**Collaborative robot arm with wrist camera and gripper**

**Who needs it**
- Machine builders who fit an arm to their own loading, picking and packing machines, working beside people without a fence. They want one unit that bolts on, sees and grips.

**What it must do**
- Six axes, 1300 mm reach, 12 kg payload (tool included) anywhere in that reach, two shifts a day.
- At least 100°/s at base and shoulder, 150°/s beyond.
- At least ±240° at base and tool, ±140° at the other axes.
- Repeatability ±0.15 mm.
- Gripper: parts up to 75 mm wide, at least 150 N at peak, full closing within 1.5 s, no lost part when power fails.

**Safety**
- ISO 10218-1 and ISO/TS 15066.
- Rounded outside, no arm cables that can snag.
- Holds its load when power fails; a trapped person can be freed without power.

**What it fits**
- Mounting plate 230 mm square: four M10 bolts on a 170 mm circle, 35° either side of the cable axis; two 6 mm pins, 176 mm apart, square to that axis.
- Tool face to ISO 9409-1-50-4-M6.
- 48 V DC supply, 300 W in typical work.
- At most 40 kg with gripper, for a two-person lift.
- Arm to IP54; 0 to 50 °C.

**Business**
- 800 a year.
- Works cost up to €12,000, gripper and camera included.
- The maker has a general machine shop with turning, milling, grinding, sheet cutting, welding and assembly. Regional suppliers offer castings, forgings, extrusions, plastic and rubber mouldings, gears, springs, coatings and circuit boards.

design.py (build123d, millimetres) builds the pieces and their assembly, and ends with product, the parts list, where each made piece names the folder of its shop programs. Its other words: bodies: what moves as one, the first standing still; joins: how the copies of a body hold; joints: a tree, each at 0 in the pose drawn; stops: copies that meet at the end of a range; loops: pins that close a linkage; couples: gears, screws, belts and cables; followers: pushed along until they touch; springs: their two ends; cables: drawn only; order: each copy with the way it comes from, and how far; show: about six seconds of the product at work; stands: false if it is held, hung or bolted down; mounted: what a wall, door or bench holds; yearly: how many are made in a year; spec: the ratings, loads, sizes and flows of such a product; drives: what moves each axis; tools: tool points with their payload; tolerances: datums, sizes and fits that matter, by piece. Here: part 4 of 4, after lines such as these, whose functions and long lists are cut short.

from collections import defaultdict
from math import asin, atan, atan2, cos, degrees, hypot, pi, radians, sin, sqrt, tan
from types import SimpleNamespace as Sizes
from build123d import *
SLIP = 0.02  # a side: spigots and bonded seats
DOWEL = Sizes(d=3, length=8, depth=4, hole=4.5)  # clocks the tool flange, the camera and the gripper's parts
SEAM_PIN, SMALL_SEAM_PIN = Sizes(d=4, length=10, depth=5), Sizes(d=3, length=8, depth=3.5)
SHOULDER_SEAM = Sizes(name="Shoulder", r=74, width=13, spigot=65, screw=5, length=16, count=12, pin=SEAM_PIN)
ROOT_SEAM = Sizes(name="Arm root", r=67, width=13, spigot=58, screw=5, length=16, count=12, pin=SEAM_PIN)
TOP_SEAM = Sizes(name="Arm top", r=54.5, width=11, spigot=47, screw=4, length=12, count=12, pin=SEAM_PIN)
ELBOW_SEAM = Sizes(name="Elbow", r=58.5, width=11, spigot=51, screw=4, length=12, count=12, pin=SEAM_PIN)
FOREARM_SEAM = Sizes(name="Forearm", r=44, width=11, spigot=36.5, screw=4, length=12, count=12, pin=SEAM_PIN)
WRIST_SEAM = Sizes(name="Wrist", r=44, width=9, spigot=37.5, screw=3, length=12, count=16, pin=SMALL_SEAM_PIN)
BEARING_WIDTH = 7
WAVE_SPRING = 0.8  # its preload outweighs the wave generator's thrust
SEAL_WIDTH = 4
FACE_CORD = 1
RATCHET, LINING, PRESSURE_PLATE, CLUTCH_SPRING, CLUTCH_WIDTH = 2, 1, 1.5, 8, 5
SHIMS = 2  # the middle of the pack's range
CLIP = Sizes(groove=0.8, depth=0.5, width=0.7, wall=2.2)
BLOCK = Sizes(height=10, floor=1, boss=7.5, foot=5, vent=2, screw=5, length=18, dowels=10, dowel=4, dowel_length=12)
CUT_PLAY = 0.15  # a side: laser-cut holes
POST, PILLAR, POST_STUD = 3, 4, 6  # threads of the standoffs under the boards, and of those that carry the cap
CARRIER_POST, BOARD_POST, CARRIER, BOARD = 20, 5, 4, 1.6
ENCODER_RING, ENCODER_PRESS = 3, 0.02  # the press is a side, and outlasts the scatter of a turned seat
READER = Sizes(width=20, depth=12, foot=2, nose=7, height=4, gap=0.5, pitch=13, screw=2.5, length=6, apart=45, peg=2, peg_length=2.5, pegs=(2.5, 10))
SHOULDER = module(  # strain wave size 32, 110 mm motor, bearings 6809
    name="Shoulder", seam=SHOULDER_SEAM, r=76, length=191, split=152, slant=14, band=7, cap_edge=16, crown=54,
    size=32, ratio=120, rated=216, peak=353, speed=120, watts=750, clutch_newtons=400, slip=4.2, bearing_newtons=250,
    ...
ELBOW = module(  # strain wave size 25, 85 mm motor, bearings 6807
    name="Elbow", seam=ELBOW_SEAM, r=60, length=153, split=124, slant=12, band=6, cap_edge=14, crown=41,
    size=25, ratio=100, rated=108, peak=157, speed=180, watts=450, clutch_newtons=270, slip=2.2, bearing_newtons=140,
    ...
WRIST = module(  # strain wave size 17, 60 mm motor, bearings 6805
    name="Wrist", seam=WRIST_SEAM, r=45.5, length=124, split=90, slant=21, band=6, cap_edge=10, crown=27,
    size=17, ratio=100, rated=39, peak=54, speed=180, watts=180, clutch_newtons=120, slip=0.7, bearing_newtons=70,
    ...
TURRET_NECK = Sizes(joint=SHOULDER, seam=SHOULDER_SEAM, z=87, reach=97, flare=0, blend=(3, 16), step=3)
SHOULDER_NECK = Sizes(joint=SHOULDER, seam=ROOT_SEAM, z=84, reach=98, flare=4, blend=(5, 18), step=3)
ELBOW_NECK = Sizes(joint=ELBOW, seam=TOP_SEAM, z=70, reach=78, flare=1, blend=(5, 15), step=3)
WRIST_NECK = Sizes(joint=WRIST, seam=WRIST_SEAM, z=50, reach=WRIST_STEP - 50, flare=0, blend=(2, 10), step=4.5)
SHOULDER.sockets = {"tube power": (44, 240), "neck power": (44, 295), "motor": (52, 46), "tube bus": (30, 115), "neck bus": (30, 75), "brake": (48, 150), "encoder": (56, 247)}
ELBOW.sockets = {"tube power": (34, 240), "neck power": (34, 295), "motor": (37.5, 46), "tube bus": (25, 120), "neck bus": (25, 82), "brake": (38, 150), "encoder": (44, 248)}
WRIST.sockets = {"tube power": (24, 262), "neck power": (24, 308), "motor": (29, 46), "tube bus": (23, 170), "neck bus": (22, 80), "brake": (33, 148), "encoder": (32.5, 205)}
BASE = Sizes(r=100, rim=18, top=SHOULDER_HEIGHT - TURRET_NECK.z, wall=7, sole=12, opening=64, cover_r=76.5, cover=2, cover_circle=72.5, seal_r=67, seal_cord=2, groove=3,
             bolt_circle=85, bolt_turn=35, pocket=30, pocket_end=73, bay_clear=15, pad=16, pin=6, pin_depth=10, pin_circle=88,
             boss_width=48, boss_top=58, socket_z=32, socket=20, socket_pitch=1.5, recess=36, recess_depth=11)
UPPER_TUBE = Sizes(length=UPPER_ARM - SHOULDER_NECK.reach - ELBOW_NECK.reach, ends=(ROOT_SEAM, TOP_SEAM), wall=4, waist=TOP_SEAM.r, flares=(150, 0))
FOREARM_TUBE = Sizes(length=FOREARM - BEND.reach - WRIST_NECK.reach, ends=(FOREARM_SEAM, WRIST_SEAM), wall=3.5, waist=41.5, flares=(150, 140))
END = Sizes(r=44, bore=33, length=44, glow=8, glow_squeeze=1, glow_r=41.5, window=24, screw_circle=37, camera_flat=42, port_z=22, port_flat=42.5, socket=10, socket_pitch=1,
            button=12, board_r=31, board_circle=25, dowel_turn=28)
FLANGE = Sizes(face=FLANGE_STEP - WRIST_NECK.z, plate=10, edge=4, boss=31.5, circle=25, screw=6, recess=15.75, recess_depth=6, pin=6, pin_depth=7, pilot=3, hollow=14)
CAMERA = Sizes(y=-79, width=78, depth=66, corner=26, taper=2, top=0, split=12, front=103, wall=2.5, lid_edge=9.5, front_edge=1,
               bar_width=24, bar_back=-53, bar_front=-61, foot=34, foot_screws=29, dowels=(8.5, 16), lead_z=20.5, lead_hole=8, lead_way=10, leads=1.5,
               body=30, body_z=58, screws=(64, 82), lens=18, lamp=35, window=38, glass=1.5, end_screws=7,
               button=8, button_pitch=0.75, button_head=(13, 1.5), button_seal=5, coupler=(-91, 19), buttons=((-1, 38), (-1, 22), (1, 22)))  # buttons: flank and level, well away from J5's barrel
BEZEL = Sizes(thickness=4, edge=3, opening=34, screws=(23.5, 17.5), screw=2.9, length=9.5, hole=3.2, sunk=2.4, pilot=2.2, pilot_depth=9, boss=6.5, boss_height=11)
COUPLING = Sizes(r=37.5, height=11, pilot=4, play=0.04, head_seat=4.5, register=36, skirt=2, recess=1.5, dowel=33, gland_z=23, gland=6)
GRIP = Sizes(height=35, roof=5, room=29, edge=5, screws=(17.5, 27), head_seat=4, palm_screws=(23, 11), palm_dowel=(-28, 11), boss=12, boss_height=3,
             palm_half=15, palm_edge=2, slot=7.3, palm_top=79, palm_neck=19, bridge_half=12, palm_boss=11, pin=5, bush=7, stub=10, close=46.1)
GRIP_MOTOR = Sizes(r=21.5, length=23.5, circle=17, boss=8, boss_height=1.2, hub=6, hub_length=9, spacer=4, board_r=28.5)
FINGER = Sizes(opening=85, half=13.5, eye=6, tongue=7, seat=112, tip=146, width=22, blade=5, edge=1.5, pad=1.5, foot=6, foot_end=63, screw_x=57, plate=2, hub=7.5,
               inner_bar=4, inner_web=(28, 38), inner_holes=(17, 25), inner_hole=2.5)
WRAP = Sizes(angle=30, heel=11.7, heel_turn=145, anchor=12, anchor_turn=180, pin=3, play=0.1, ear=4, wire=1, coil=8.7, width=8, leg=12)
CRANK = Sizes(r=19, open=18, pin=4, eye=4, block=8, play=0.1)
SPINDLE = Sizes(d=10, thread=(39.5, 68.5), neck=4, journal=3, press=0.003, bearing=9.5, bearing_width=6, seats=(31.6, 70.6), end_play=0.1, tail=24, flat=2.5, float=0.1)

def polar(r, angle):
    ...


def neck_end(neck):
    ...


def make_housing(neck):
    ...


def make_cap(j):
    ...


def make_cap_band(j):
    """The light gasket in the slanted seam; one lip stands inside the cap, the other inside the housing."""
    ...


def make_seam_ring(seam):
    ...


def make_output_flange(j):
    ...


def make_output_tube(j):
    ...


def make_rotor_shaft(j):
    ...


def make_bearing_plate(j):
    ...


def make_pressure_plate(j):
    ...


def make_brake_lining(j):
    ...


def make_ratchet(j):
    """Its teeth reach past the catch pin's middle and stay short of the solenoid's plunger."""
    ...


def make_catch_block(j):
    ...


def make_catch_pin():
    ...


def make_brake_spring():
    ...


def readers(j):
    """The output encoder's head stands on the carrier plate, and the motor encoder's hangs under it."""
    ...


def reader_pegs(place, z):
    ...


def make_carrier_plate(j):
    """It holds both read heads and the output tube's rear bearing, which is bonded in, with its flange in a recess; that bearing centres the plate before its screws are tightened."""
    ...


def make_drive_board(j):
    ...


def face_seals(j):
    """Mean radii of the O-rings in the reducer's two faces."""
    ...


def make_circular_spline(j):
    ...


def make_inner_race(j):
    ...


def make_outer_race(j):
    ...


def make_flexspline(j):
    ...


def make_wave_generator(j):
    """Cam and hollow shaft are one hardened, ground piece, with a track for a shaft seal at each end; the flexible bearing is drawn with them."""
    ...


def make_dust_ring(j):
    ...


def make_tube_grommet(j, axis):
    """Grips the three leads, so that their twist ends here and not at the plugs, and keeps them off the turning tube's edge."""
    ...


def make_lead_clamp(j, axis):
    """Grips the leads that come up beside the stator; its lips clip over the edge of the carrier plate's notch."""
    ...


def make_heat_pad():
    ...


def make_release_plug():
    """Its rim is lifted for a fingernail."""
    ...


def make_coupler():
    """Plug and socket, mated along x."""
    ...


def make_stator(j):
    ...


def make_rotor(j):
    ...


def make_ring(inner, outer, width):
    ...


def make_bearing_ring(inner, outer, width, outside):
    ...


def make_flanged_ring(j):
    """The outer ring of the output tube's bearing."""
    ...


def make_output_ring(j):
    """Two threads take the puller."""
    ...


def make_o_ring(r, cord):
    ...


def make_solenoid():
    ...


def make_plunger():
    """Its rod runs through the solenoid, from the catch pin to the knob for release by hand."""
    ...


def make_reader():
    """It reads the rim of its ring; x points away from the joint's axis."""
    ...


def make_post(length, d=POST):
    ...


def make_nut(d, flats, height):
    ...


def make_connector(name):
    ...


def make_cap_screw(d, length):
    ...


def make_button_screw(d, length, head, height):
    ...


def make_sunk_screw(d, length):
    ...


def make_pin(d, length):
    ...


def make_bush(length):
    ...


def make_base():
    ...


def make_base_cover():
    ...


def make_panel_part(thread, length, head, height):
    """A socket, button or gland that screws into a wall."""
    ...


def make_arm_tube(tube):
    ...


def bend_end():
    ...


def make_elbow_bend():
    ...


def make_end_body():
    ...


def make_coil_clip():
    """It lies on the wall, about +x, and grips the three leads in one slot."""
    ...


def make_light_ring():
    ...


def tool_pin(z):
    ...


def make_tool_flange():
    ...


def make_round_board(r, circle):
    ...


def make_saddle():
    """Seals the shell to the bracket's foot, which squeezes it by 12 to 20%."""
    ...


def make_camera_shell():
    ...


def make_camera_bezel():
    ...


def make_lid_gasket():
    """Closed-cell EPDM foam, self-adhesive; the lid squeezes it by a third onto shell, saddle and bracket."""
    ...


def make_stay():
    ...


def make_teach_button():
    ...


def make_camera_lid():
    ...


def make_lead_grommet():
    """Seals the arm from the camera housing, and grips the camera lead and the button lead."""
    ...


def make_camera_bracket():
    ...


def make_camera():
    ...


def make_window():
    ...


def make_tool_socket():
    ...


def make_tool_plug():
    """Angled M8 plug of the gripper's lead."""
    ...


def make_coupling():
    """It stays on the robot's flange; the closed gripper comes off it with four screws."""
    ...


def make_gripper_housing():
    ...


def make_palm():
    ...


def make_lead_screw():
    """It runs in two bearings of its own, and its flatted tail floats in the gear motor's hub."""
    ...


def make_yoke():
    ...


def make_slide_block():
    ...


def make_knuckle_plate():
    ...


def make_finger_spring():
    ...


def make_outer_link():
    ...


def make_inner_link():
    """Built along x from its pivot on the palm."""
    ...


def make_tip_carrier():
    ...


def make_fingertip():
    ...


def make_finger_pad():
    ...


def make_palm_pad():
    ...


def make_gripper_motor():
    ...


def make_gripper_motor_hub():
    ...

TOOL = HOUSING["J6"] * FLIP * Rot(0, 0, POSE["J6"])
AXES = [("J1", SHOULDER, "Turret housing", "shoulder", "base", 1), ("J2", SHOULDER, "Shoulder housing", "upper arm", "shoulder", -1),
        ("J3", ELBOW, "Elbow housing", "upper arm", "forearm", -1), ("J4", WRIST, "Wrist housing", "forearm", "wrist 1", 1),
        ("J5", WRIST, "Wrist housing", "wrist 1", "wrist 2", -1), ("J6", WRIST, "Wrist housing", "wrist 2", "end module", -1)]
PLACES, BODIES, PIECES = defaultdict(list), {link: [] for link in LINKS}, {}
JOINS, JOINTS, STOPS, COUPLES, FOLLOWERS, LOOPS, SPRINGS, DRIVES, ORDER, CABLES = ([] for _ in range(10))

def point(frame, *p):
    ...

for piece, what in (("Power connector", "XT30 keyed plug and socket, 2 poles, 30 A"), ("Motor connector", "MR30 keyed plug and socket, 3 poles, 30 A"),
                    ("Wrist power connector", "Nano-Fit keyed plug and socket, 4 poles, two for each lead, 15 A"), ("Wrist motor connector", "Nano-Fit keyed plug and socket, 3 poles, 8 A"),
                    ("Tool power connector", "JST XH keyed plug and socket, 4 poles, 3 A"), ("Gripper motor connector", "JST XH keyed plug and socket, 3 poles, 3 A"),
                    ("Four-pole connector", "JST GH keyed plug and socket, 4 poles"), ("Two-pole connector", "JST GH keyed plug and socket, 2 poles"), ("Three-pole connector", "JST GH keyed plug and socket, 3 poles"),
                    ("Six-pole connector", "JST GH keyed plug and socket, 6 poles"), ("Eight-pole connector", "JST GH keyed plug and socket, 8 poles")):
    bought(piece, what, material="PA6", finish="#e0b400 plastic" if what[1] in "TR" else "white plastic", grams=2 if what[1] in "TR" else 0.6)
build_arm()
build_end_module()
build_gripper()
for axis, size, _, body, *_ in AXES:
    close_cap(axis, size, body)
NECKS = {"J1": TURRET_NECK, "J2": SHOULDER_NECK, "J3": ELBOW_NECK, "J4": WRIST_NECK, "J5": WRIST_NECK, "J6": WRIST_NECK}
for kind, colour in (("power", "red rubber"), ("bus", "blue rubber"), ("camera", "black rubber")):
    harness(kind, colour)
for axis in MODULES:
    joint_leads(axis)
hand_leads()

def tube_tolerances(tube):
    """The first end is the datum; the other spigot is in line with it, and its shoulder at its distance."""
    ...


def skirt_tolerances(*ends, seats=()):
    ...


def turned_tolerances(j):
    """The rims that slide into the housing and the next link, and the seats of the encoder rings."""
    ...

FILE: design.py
def carrier_tolerances(j):
    """The peg holes stand true to the bearing's seat."""
    return {"datums": [[*polar(j.track + 5, 90), 0], [j.steady_r + SLIP, 0, 1]],
            "features": [{"at": point(peg, 0, 0, 0), "position": 0.05} for place in readers(j) for peg in reader_pegs(place, CARRIER / 2)]}


def copies(name, piece):
    return [place * piece for place in PLACES[name]]

if __name__ == "__main__":
    assembly = Compound(children=[
        *copies("Base", make_base()),  # Base
        *copies("Base cover", make_base_cover()),  # Base cover
        *copies("Base O-ring", make_o_ring(BASE.seal_r, BASE.seal_cord)),  # Base O-ring
        *copies("Base socket", make_panel_part(BASE.socket, 10, 27, 9)),  # Base socket
        *copies("Turret housing", make_housing(TURRET_NECK)),  # Turret housing
        *copies("Shoulder housing", make_housing(SHOULDER_NECK)),  # Shoulder housing
        *copies("Upper arm tube", make_arm_tube(UPPER_TUBE)),  # Upper arm tube
        *copies("Elbow housing", make_housing(ELBOW_NECK)),  # Elbow housing
        *copies("Elbow bend", make_elbow_bend()),  # Elbow bend
        *copies("Forearm tube", make_arm_tube(FOREARM_TUBE)),  # Forearm tube
        *copies("Wrist housing", make_housing(WRIST_NECK)),  # Wrist housing
        *copies("Shoulder seam ring", make_seam_ring(SHOULDER_SEAM)),  # Shoulder seam ring
        *copies("Arm root seam ring", make_seam_ring(ROOT_SEAM)),  # Arm root seam ring
        *copies("Arm top seam ring", make_seam_ring(TOP_SEAM)),  # Arm top seam ring
        *copies("Elbow seam ring", make_seam_ring(ELBOW_SEAM)),  # Elbow seam ring
        *copies("Forearm seam ring", make_seam_ring(FOREARM_SEAM)),  # Forearm seam ring
        *copies("Wrist seam ring", make_seam_ring(WRIST_SEAM)),  # Wrist seam ring
        *copies("Seam screw M5, thread lock", make_sunk_screw(SHOULDER_SEAM.screw, SHOULDER_SEAM.length)),  # Seam screw M5, thread lock
        *copies("Seam screw M4, thread lock", make_sunk_screw(ELBOW_SEAM.screw, ELBOW_SEAM.length)),  # Seam screw M4, thread lock
        *copies("Seam screw M3, thread lock", make_sunk_screw(WRIST_SEAM.screw, WRIST_SEAM.length)),  # Seam screw M3, thread lock
        *copies("Shoulder cap", make_cap(SHOULDER)),  # Shoulder cap
        *copies("Shoulder cap band", make_cap_band(SHOULDER)),  # Shoulder cap band
        *copies("Shoulder stator", make_stator(SHOULDER)),  # Shoulder stator
        *copies("Shoulder rotor", make_rotor(SHOULDER)),  # Shoulder rotor
        *copies("Shoulder flexspline", make_flexspline(SHOULDER)),  # Shoulder flexspline
        *copies("Shoulder circular spline", make_circular_spline(SHOULDER)),  # Shoulder circular spline
        *copies("Shoulder wave generator", make_wave_generator(SHOULDER)),  # Shoulder wave generator
        *copies("Shoulder crossed roller outer ring", make_outer_race(SHOULDER)),  # Shoulder crossed roller outer ring
        *copies("Shoulder crossed roller inner ring", make_inner_race(SHOULDER)),  # Shoulder crossed roller inner ring
        *copies("Shoulder rotor shaft", make_rotor_shaft(SHOULDER)),  # Shoulder rotor shaft
        *copies("Shoulder bearing inner ring", make_bearing_ring(SHOULDER.journal, SHOULDER.bearing_r, BEARING_WIDTH, False)),  # Shoulder bearing inner ring
        *copies("Shoulder bearing outer ring", make_bearing_ring(SHOULDER.journal, SHOULDER.bearing_r, BEARING_WIDTH, True)),  # Shoulder bearing outer ring
        *copies("Shoulder bearing plate", make_bearing_plate(SHOULDER)),  # Shoulder bearing plate
        *copies("Shoulder shaft seal", make_ring(SHOULDER.journal, SHOULDER.seal + 0.05, SEAL_WIDTH)),  # Shoulder shaft seal
        *copies("Shoulder front shaft seal", make_ring(SHOULDER.nose, SHOULDER.nose_seal + 0.05, SEAL_WIDTH)),  # Shoulder front shaft seal
        *copies("Shoulder front O-ring", make_o_ring(face_seals(SHOULDER)[0], FACE_CORD)),  # Shoulder front O-ring
        *copies("Shoulder rear O-ring", make_o_ring(face_seals(SHOULDER)[1], FACE_CORD)),  # Shoulder rear O-ring
        *copies("Shoulder dust ring", make_dust_ring(SHOULDER)),  # Shoulder dust ring
        *copies("Shoulder output flange", make_output_flange(SHOULDER)),  # Shoulder output flange
        *copies("Shoulder output tube", make_output_tube(SHOULDER)),  # Shoulder output tube
        *copies("Shoulder wave spring", make_ring(SHOULDER.bearing_r - 3, SHOULDER.bearing_r - 0.3, WAVE_SPRING)),  # Shoulder wave spring
        *copies("Shoulder reducer screw, thread lock", make_cap_screw(SHOULDER.screw, SHOULDER.outer_length)),  # Shoulder reducer screw, thread lock
        *copies("Shoulder output screw, thread lock", make_cap_screw(SHOULDER.screw, SHOULDER.inner_length)),  # Shoulder output screw, thread lock
        *copies("Shoulder brake shims", make_ring(SHOULDER.clutch_seat + CUT_PLAY, SHOULDER.clutch_r, SHIMS)),  # Shoulder brake shims
        *copies("Shoulder brake wave spring", make_ring(SHOULDER.clutch_seat + 0.5, SHOULDER.clutch_r - 0.5, CLUTCH_SPRING)),  # Shoulder brake wave spring
        *copies("Shoulder pressure plate", make_pressure_plate(SHOULDER)),  # Shoulder pressure plate
        *copies("Shoulder catch block", make_catch_block(SHOULDER)),  # Shoulder catch block
        *copies("Shoulder retaining ring", make_ring(SHOULDER.clutch_seat - CLIP.depth, SHOULDER.clutch_seat - CLIP.depth + CLIP.wall, CLIP.width)),  # Shoulder retaining ring
        *copies("Shoulder brake lining", make_brake_lining(SHOULDER)),  # Shoulder brake lining
        *copies("Shoulder brake ratchet", make_ratchet(SHOULDER)),  # Shoulder brake ratchet
        *copies("Shoulder motor encoder ring", make_ring(SHOULDER.clutch_seat, SHOULDER.track, ENCODER_RING)),  # Shoulder motor encoder ring
        *copies("Shoulder output encoder ring", make_output_ring(SHOULDER)),  # Shoulder output encoder ring
        *copies("Shoulder tube bearing inner ring", make_bearing_ring(SHOULDER.steady, SHOULDER.steady_r, CARRIER, False)),  # Shoulder tube bearing inner ring
        *copies("Shoulder tube bearing outer ring", make_flanged_ring(SHOULDER)),  # Shoulder tube bearing outer ring
        *copies("Turret lead clamp", make_lead_clamp(SHOULDER, "J1")),  # Turret lead clamp
        *copies("Shoulder lead clamp", make_lead_clamp(SHOULDER, "J2")),  # Shoulder lead clamp
        *copies("Shoulder tube grommet", make_tube_grommet(SHOULDER, "J1")),  # Shoulder tube grommet
        *copies("Shoulder carrier plate", make_carrier_plate(SHOULDER)),  # Shoulder carrier plate
        *copies("Shoulder drive board", make_drive_board(SHOULDER)),  # Shoulder drive board
        *copies("Elbow cap", make_cap(ELBOW)),  # Elbow cap
        *copies("Elbow cap band", make_cap_band(ELBOW)),  # Elbow cap band
        *copies("Elbow stator", make_stator(ELBOW)),  # Elbow stator
        *copies("Elbow rotor", make_rotor(ELBOW)),  # Elbow rotor
        *copies("Elbow flexspline", make_flexspline(ELBOW)),  # Elbow flexspline
        *copies("Elbow circular spline", make_circular_spline(ELBOW)),  # Elbow circular spline
        *copies("Elbow wave generator", make_wave_generator(ELBOW)),  # Elbow wave generator
        *copies("Elbow crossed roller outer ring", make_outer_race(ELBOW)),  # Elbow crossed roller outer ring
        *copies("Elbow crossed roller inner ring", make_inner_race(ELBOW)),  # Elbow crossed roller inner ring
        *copies("Elbow rotor shaft", make_rotor_shaft(ELBOW)),  # Elbow rotor shaft
        *copies("Elbow bearing inner ring", make_bearing_ring(ELBOW.journal, ELBOW.bearing_r, BEARING_WIDTH, False)),  # Elbow bearing inner ring
        *copies("Elbow bearing outer ring", make_bearing_ring(ELBOW.journal, ELBOW.bearing_r, BEARING_WIDTH, True)),  # Elbow bearing outer ring
        *copies("Elbow bearing plate", make_bearing_plate(ELBOW)),  # Elbow bearing plate
        *copies("Elbow shaft seal", make_ring(ELBOW.journal, ELBOW.seal + 0.05, SEAL_WIDTH)),  # Elbow shaft seal
        *copies("Elbow front shaft seal", make_ring(ELBOW.nose, ELBOW.nose_seal + 0.05, SEAL_WIDTH)),  # Elbow front shaft seal
        *copies("Elbow front O-ring", make_o_ring(face_seals(ELBOW)[0], FACE_CORD)),  # Elbow front O-ring
        *copies("Elbow rear O-ring", make_o_ring(face_seals(ELBOW)[1], FACE_CORD)),  # Elbow rear O-ring
        *copies("Elbow dust ring", make_dust_ring(ELBOW)),  # Elbow dust ring
        *copies("Elbow output flange", make_output_flange(ELBOW)),  # Elbow output flange
        *copies("Elbow output tube", make_output_tube(ELBOW)),  # Elbow output tube
        *copies("Elbow wave spring", make_ring(ELBOW.bearing_r - 3, ELBOW.bearing_r - 0.3, WAVE_SPRING)),  # Elbow wave spring
        *copies("Elbow reducer screw, thread lock", make_cap_screw(ELBOW.screw, ELBOW.outer_length)),  # Elbow reducer screw, thread lock
        *copies("Elbow output screw, thread lock", make_cap_screw(ELBOW.screw, ELBOW.inner_length)),  # Elbow output screw, thread lock
        *copies("Elbow brake shims", make_ring(ELBOW.clutch_seat + CUT_PLAY, ELBOW.clutch_r, SHIMS)),  # Elbow brake shims
        *copies("Elbow brake wave spring", make_ring(ELBOW.clutch_seat + 0.5, ELBOW.clutch_r - 0.5, CLUTCH_SPRING)),  # Elbow brake wave spring
        *copies("Elbow pressure plate", make_pressure_plate(ELBOW)),  # Elbow pressure plate
        *copies("Elbow catch block", make_catch_block(ELBOW)),  # Elbow catch block
        *copies("Elbow retaining ring", make_ring(ELBOW.clutch_seat - CLIP.depth, ELBOW.clutch_seat - CLIP.depth + CLIP.wall, CLIP.width)),  # Elbow retaining ring
        *copies("Elbow brake lining", make_brake_lining(ELBOW)),  # Elbow brake lining
        *copies("Elbow brake ratchet", make_ratchet(ELBOW)),  # Elbow brake ratchet
        *copies("Elbow motor encoder ring", make_ring(ELBOW.clutch_seat, ELBOW.track, ENCODER_RING)),  # Elbow motor encoder ring
        *copies("Elbow output encoder ring", make_output_ring(ELBOW)),  # Elbow output encoder ring
        *copies("Elbow tube bearing inner ring", make_bearing_ring(ELBOW.steady, ELBOW.steady_r, CARRIER, False)),  # Elbow tube bearing inner ring
        *copies("Elbow tube bearing outer ring", make_flanged_ring(ELBOW)),  # Elbow tube bearing outer ring
        *copies("Elbow lead clamp", make_lead_clamp(ELBOW, "J3")),  # Elbow lead clamp
        *copies("Elbow tube grommet", make_tube_grommet(ELBOW, "J3")),  # Elbow tube grommet
        *copies("Elbow carrier plate", make_carrier_plate(ELBOW)),  # Elbow carrier plate
        *copies("Elbow drive board", make_drive_board(ELBOW)),  # Elbow drive board
        *copies("Wrist cap", make_cap(WRIST)),  # Wrist cap
        *copies("Wrist cap band", make_cap_band(WRIST)),  # Wrist cap band
        *copies("Wrist stator", make_stator(WRIST)),  # Wrist stator
        *copies("Wrist rotor", make_rotor(WRIST)),  # Wrist rotor
        *copies("Wrist flexspline", make_flexspline(WRIST)),  # Wrist flexspline
        *copies("Wrist circular spline", make_circular_spline(WRIST)),  # Wrist circular spline
        *copies("Wrist wave generator", make_wave_generator(WRIST)),  # Wrist wave generator
        *copies("Wrist crossed roller outer ring", make_outer_race(WRIST)),  # Wrist crossed roller outer ring
        *copies("Wrist crossed roller inner ring", make_inner_race(WRIST)),  # Wrist crossed roller inner ring
        *copies("Wrist rotor shaft", make_rotor_shaft(WRIST)),  # Wrist rotor shaft
        *copies("Wrist bearing inner ring", make_bearing_ring(WRIST.journal, WRIST.bearing_r, BEARING_WIDTH, False)),  # Wrist bearing inner ring
        *copies("Wrist bearing outer ring", make_bearing_ring(WRIST.journal, WRIST.bearing_r, BEARING_WIDTH, True)),  # Wrist bearing outer ring
        *copies("Wrist bearing plate", make_bearing_plate(WRIST)),  # Wrist bearing plate
        *copies("Wrist shaft seal", make_ring(WRIST.journal, WRIST.seal + 0.05, SEAL_WIDTH)),  # Wrist shaft seal
        *copies("Wrist front shaft seal", make_ring(WRIST.nose, WRIST.nose_seal + 0.05, SEAL_WIDTH)),  # Wrist front shaft seal
        *copies("Wrist front O-ring", make_o_ring(face_seals(WRIST)[0], FACE_CORD)),  # Wrist front O-ring
        *copies("Wrist rear O-ring", make_o_ring(face_seals(WRIST)[1], FACE_CORD)),  # Wrist rear O-ring
        *copies("Wrist dust ring", make_dust_ring(WRIST)),  # Wrist dust ring
        *copies("Wrist output flange", make_output_flange(WRIST)),  # Wrist output flange
        *copies("Wrist output tube", make_output_tube(WRIST)),  # Wrist output tube
        *copies("Wrist wave spring", make_ring(WRIST.bearing_r - 3, WRIST.bearing_r - 0.3, WAVE_SPRING)),  # Wrist wave spring
        *copies("Wrist reducer screw, thread lock", make_cap_screw(WRIST.screw, WRIST.outer_length)),  # Wrist reducer screw, thread lock
        *copies("Wrist output screw, thread lock", make_cap_screw(WRIST.screw, WRIST.inner_length)),  # Wrist output screw, thread lock
        *copies("Wrist brake shims", make_ring(WRIST.clutch_seat + CUT_PLAY, WRIST.clutch_r, SHIMS)),  # Wrist brake shims
        *copies("Wrist brake wave spring", make_ring(WRIST.clutch_seat + 0.5, WRIST.clutch_r - 0.5, CLUTCH_SPRING)),  # Wrist brake wave spring
        *copies("Wrist pressure plate", make_pressure_plate(WRIST)),  # Wrist pressure plate
        *copies("Wrist catch block", make_catch_block(WRIST)),  # Wrist catch block
        *copies("Wrist retaining ring", make_ring(WRIST.clutch_seat - CLIP.depth, WRIST.clutch_seat - CLIP.depth + CLIP.wall, CLIP.width)),  # Wrist retaining ring
        *copies("Wrist brake lining", make_brake_lining(WRIST)),  # Wrist brake lining
        *copies("Wrist brake ratchet", make_ratchet(WRIST)),  # Wrist brake ratchet
        *copies("Wrist motor encoder ring", make_ring(WRIST.clutch_seat, WRIST.track, ENCODER_RING)),  # Wrist motor encoder ring
        *copies("Wrist output encoder ring", make_output_ring(WRIST)),  # Wrist output encoder ring
        *copies("Wrist tube bearing inner ring", make_bearing_ring(WRIST.steady, WRIST.steady_r, CARRIER, False)),  # Wrist tube bearing inner ring
        *copies("Wrist tube bearing outer ring", make_flanged_ring(WRIST)),  # Wrist tube bearing outer ring
        *copies("Wrist lead clamp", make_lead_clamp(WRIST, "J4")),  # Wrist lead clamp
        *copies("Wrist tube grommet", make_tube_grommet(WRIST, "J4")),  # Wrist tube grommet
        *copies("Wrist carrier plate", make_carrier_plate(WRIST)),  # Wrist carrier plate
        *copies("Wrist drive board", make_drive_board(WRIST)),  # Wrist drive board
        *copies("Brake spring", make_brake_spring()),  # Brake spring
        *copies("Catch pin", make_catch_pin()),  # Catch pin
        *copies("Catch block dowel", make_pin(BLOCK.dowel, BLOCK.dowel_length)),  # Catch block dowel
        *copies("Catch block screw, thread lock", make_cap_screw(BLOCK.screw, BLOCK.length)),  # Catch block screw, thread lock
        *copies("Carrier screw, thread lock", make_cap_screw(POST, 8)),  # Carrier screw, thread lock
        *copies("Dowel 4", make_pin(SEAM_PIN.d, SEAM_PIN.length)),  # Dowel 4
        *copies("Dowel 3", make_pin(DOWEL.d, DOWEL.length)),  # Dowel 3
        *copies("Brake solenoid", make_solenoid()),  # Brake solenoid
        *copies("Solenoid plunger", make_plunger()),  # Solenoid plunger
        *copies("Encoder read head", make_reader()),  # Encoder read head
        *copies("Read head screw, thread lock", make_button_screw(READER.screw, READER.length, 4.7, 1.4)),  # Read head screw, thread lock
        *copies("Heat pad", make_heat_pad()),  # Heat pad
        *copies("Camera coupler", make_coupler()),  # Camera coupler
        *copies("Standoff 50", make_post(WRIST.pillar, PILLAR)),  # Standoff 50
        *copies("Standoff 60", make_post(ELBOW.pillar, PILLAR)),  # Standoff 60
        *copies("Standoff 80", make_post(SHOULDER.pillar, PILLAR)),  # Standoff 80
        *copies("Standoff 20", make_post(CARRIER_POST)),  # Standoff 20
        *copies("Standoff 5", make_post(BOARD_POST)),  # Standoff 5
        *copies("Power connector", make_connector("Power connector")),  # Power connector
        *copies("Motor connector", make_connector("Motor connector")),  # Motor connector
        *copies("Wrist power connector", make_connector("Wrist power connector")),  # Wrist power connector
        *copies("Wrist motor connector", make_connector("Wrist motor connector")),  # Wrist motor connector
        *copies("Tool power connector", make_connector("Tool power connector")),  # Tool power connector
        *copies("Gripper motor connector", make_connector("Gripper motor connector")),  # Gripper motor connector
        *copies("Eight-pole connector", make_connector("Eight-pole connector")),  # Eight-pole connector
        *copies("Four-pole connector", make_connector("Four-pole connector")),  # Four-pole connector
        *copies("Three-pole connector", make_connector("Three-pole connector")),  # Three-pole connector
        *copies("Two-pole connector", make_connector("Two-pole connector")),  # Two-pole connector
        *copies("Six-pole connector", make_connector("Six-pole connector")),  # Six-pole connector
        *copies("Cover screw", make_cap_screw(PILLAR, 8)),  # Cover screw
        *copies("Release plug", make_release_plug()),  # Release plug
        *copies("Sunk screw, nylon patch", make_sunk_screw(3, 8)),  # Sunk screw, nylon patch
        *copies("End module body", make_end_body()),  # End module body
        *copies("Coil clip", make_coil_clip()),  # Coil clip
        *copies("Tool socket 8", make_tool_socket()),  # Tool socket 8
        *copies("Tool socket 5", make_panel_part(END.socket, 9, END.socket + 3, 3)),  # Tool socket 5
        *copies("Free button", make_panel_part(END.button, 9, 15, 3)),  # Free button
        *copies("Light ring", make_light_ring()),  # Light ring
        *copies("Tool flange", make_tool_flange()),  # Tool flange
        *copies("Tool board", make_round_board(END.board_r, END.board_circle)),  # Tool board
        *copies("Board screw, thread lock", make_cap_screw(POST, 5)),  # Board screw, thread lock
        *copies("Tool flange screw, thread lock", make_cap_screw(4, 12)),  # Tool flange screw, thread lock
        *copies("Camera bracket", make_camera_bracket()),  # Camera bracket
        *copies("Camera", make_camera()),  # Camera
        *copies("Camera screw, nylon patch", make_cap_screw(3, 8)),  # Camera screw, nylon patch
        *copies("Bracket screw, thread lock", make_cap_screw(4, 20)),  # Bracket screw, thread lock
        *copies("Camera shell", make_camera_shell()),  # Camera shell
        *copies("Camera window", make_window()),  # Camera window
        *copies("Camera bezel", make_camera_bezel()),  # Camera bezel
        *copies("Bezel screw", make_button_screw(BEZEL.screw, BEZEL.length, 5.5, 2.4)),  # Bezel screw
        *copies("Camera lid", make_camera_lid()),  # Camera lid
        *copies("Camera lid gasket", make_lid_gasket()),  # Camera lid gasket
        *copies("Camera saddle", make_saddle()),  # Camera saddle
        *copies("Lid stay", make_stay()),  # Lid stay
        *copies("Lid screw", make_cap_screw(3, 8)),  # Lid screw
        *copies("Teach button", make_teach_button()),  # Teach button
        *copies("Button O-ring", make_o_ring(CAMERA.button_seal, FACE_CORD)),  # Button O-ring
        *copies("Button coupler", make_coupler()),  # Button coupler
        *copies("Button nut, nylon patch", make_nut(CAMERA.button, 13, 4)),  # Button nut, nylon patch
        *copies("Lead grommet", make_lead_grommet()),  # Lead grommet
        *copies("Gripper coupling", make_coupling()),  # Gripper coupling
        *copies("Coupling pin", make_pin(FLANGE.pin, 12)),  # Coupling pin
        *copies("Coupling screw, thread lock", make_cap_screw(FLANGE.screw, 12)),  # Coupling screw, thread lock
        *copies("Board spacer", make_ring(1.6, 3, GRIP_MOTOR.spacer)),  # Board spacer
        *copies("Gripper board", make_round_board(GRIP_MOTOR.board_r, GRIP_MOTOR.circle)),  # Gripper board
        *copies("Gripper board screw, thread lock", make_button_screw(3, 10, 5.7, 1.65)),  # Gripper board screw, thread lock
        *copies("Gripper housing", make_gripper_housing()),  # Gripper housing
        *copies("Gripper gland", make_panel_part(COUPLING.gland, 6, 8, 6)),  # Gripper gland
        *copies("Palm", make_palm()),  # Palm
        *copies("Palm pad", make_palm_pad()),  # Palm pad
        *copies("Palm screw, thread lock", make_cap_screw(3, 12)),  # Palm screw, thread lock
        *copies("Gripper motor", make_gripper_motor()),  # Gripper motor
        *copies("Gripper motor hub", make_gripper_motor_hub()),  # Gripper motor hub
        *copies("Lead screw", make_lead_screw()),  # Lead screw
        *copies("Yoke", make_yoke()),  # Yoke
        *copies("Screw bearing inner ring", make_bearing_ring(SPINDLE.journal, SPINDLE.bearing, SPINDLE.bearing_width, False)),  # Screw bearing inner ring
        *copies("Screw bearing outer ring", make_bearing_ring(SPINDLE.journal, SPINDLE.bearing, SPINDLE.bearing_width, True)),  # Screw bearing outer ring
        *copies("Gripper screw, thread lock", make_cap_screw(4, 40)),  # Gripper screw, thread lock
        *copies("Tool plug", make_tool_plug()),  # Tool plug
        *copies("Slide block", make_slide_block()),  # Slide block
        *copies("Knuckle plate", make_knuckle_plate()),  # Knuckle plate
        *copies("Crank pin", make_pin(CRANK.pin, 2 * FINGER.tongue)),  # Crank pin
        *copies("Anchor pin", make_pin(WRAP.pin, 2 * FINGER.tongue)),  # Anchor pin
        *copies("Heel pin", make_pin(WRAP.pin, 26)),  # Heel pin
        *copies("Finger spring", make_finger_spring()),  # Finger spring
        *copies("Outer finger link", make_outer_link()),  # Outer finger link
        *copies("Link pin", make_pin(GRIP.pin, 26)),  # Link pin
        *copies("Knuckle axle", make_pin(GRIP.pin, 2 * GRIP.palm_half)),  # Knuckle axle
        *copies("Inner finger link", make_inner_link()),  # Inner finger link
        *copies("Link bush", make_bush(FINGER.inner_bar)),  # Link bush
        *copies("Link stub", make_pin(GRIP.pin, GRIP.stub)),  # Link stub
        *copies("Finger carrier", make_tip_carrier()),  # Finger carrier
        *copies("Finger bush", make_bush(2 * FINGER.tongue)),  # Finger bush
        *copies("Finger jaw", make_fingertip()),  # Finger jaw
        *copies("Finger pad", make_finger_pad()),  # Finger pad
        *copies("Jaw screw, thread lock", make_cap_screw(3, 10)),  # Jaw screw, thread lock
    ])

product = {
    "name": "Collaborative robot arm with gripper",
    "yearly": 800,
    "pieces": PIECES,
    "bodies": BODIES,
    "joins": JOINS,
    "joints": JOINTS,
    "stops": STOPS,
    "loops": LOOPS,
    "couples": COUPLES,
    "followers": FOLLOWERS,
    "springs": SPRINGS,
    "drives": DRIVES,
    "cables": CABLES,
    "order": ORDER,
    "tools": [{"on": "Tool flange-1", "at": point(TOOL, 0, 0, FLANGE.face), "payload_kg": 12}],  # in use the gripper's own 0.9 kg counts against this
    "tolerances": {"Tool flange": {"datums": [[FLANGE.recess + 3, 0, FLANGE.face], [FLANGE.recess, 0, FLANGE.face - 3]],
                                   "features": [{"at": point(tool_pin(FLANGE.face)[0], 0, 0, -3), "size": "H7", "position": 0.025},
                                                {"at": [FLANGE.recess, 0, FLANGE.face - 3], "size": "H7"}, {"at": [FLANGE.boss, 0, FLANGE.face - 3], "size": "h8"}]},
                   "Gripper coupling": {"datums": [[FLANGE.recess + 3, 0, -COUPLING.height], [FLANGE.recess - COUPLING.play, 0, -COUPLING.height - 2]],
                                        "features": [{"at": point(tool_pin(0)[0], 0, 0, -5), "position": 0.025}]},
                   "Upper arm tube": tube_tolerances(UPPER_TUBE), "Forearm tube": tube_tolerances(FOREARM_TUBE),
                   "Elbow bend": skirt_tolerances((ELBOW_SEAM, Location()), (FOREARM_SEAM, bend_end())),
                   "Base": skirt_tolerances((SHOULDER_SEAM, Pos(0, 0, BASE.top))),
                   **{name: skirt_tolerances((NECKS[axis].seam, neck_end(NECKS[axis])), seats=[[-j.reducer, 0, j.plate]]) for axis, j, name, *_ in AXES},
                   **{name: fits for j in (SHOULDER, ELBOW, WRIST) for name, fits in turned_tolerances(j).items()},
                   **{f"{j.name} carrier plate": carrier_tolerances(j) for j in (SHOULDER, ELBOW, WRIST)}},
    "stands": False,
    "mounted": ["Base-1"],
    "show": [
        {"move": {"J1": -45, "J2": 45, "J3": -12, "J4": -62, "J5": 3, "J6": 40}, "seconds": 1.5},
        {"move": {"grip": 11}, "seconds": 0.9},
        {"move": {"J1": 20, "J2": 15, "J3": -35, "J4": -25, "J5": -40, "J6": -30}, "seconds": 1.2},
        {"move": {"J1": 75, "J2": 50, "J3": -20, "J4": -59, "J5": 3, "J6": -100}, "seconds": 1.2},
        {"move": {"grip": 0}, "seconds": 0.9},
        {"move": {"J1": 0, "J2": 0, "J3": 0, "J4": 0, "J5": 0, "J6": 0}, "seconds": 1.5}],
    "spec": {"grams": 32800 + 900, "volts": 48, "watts": 300, "ip": 54, "celsius": [0, 50], "mates": [["Tool flange-1", "PCD 50"]]},  # grams: arm and gripper; ip: the arm alone
}
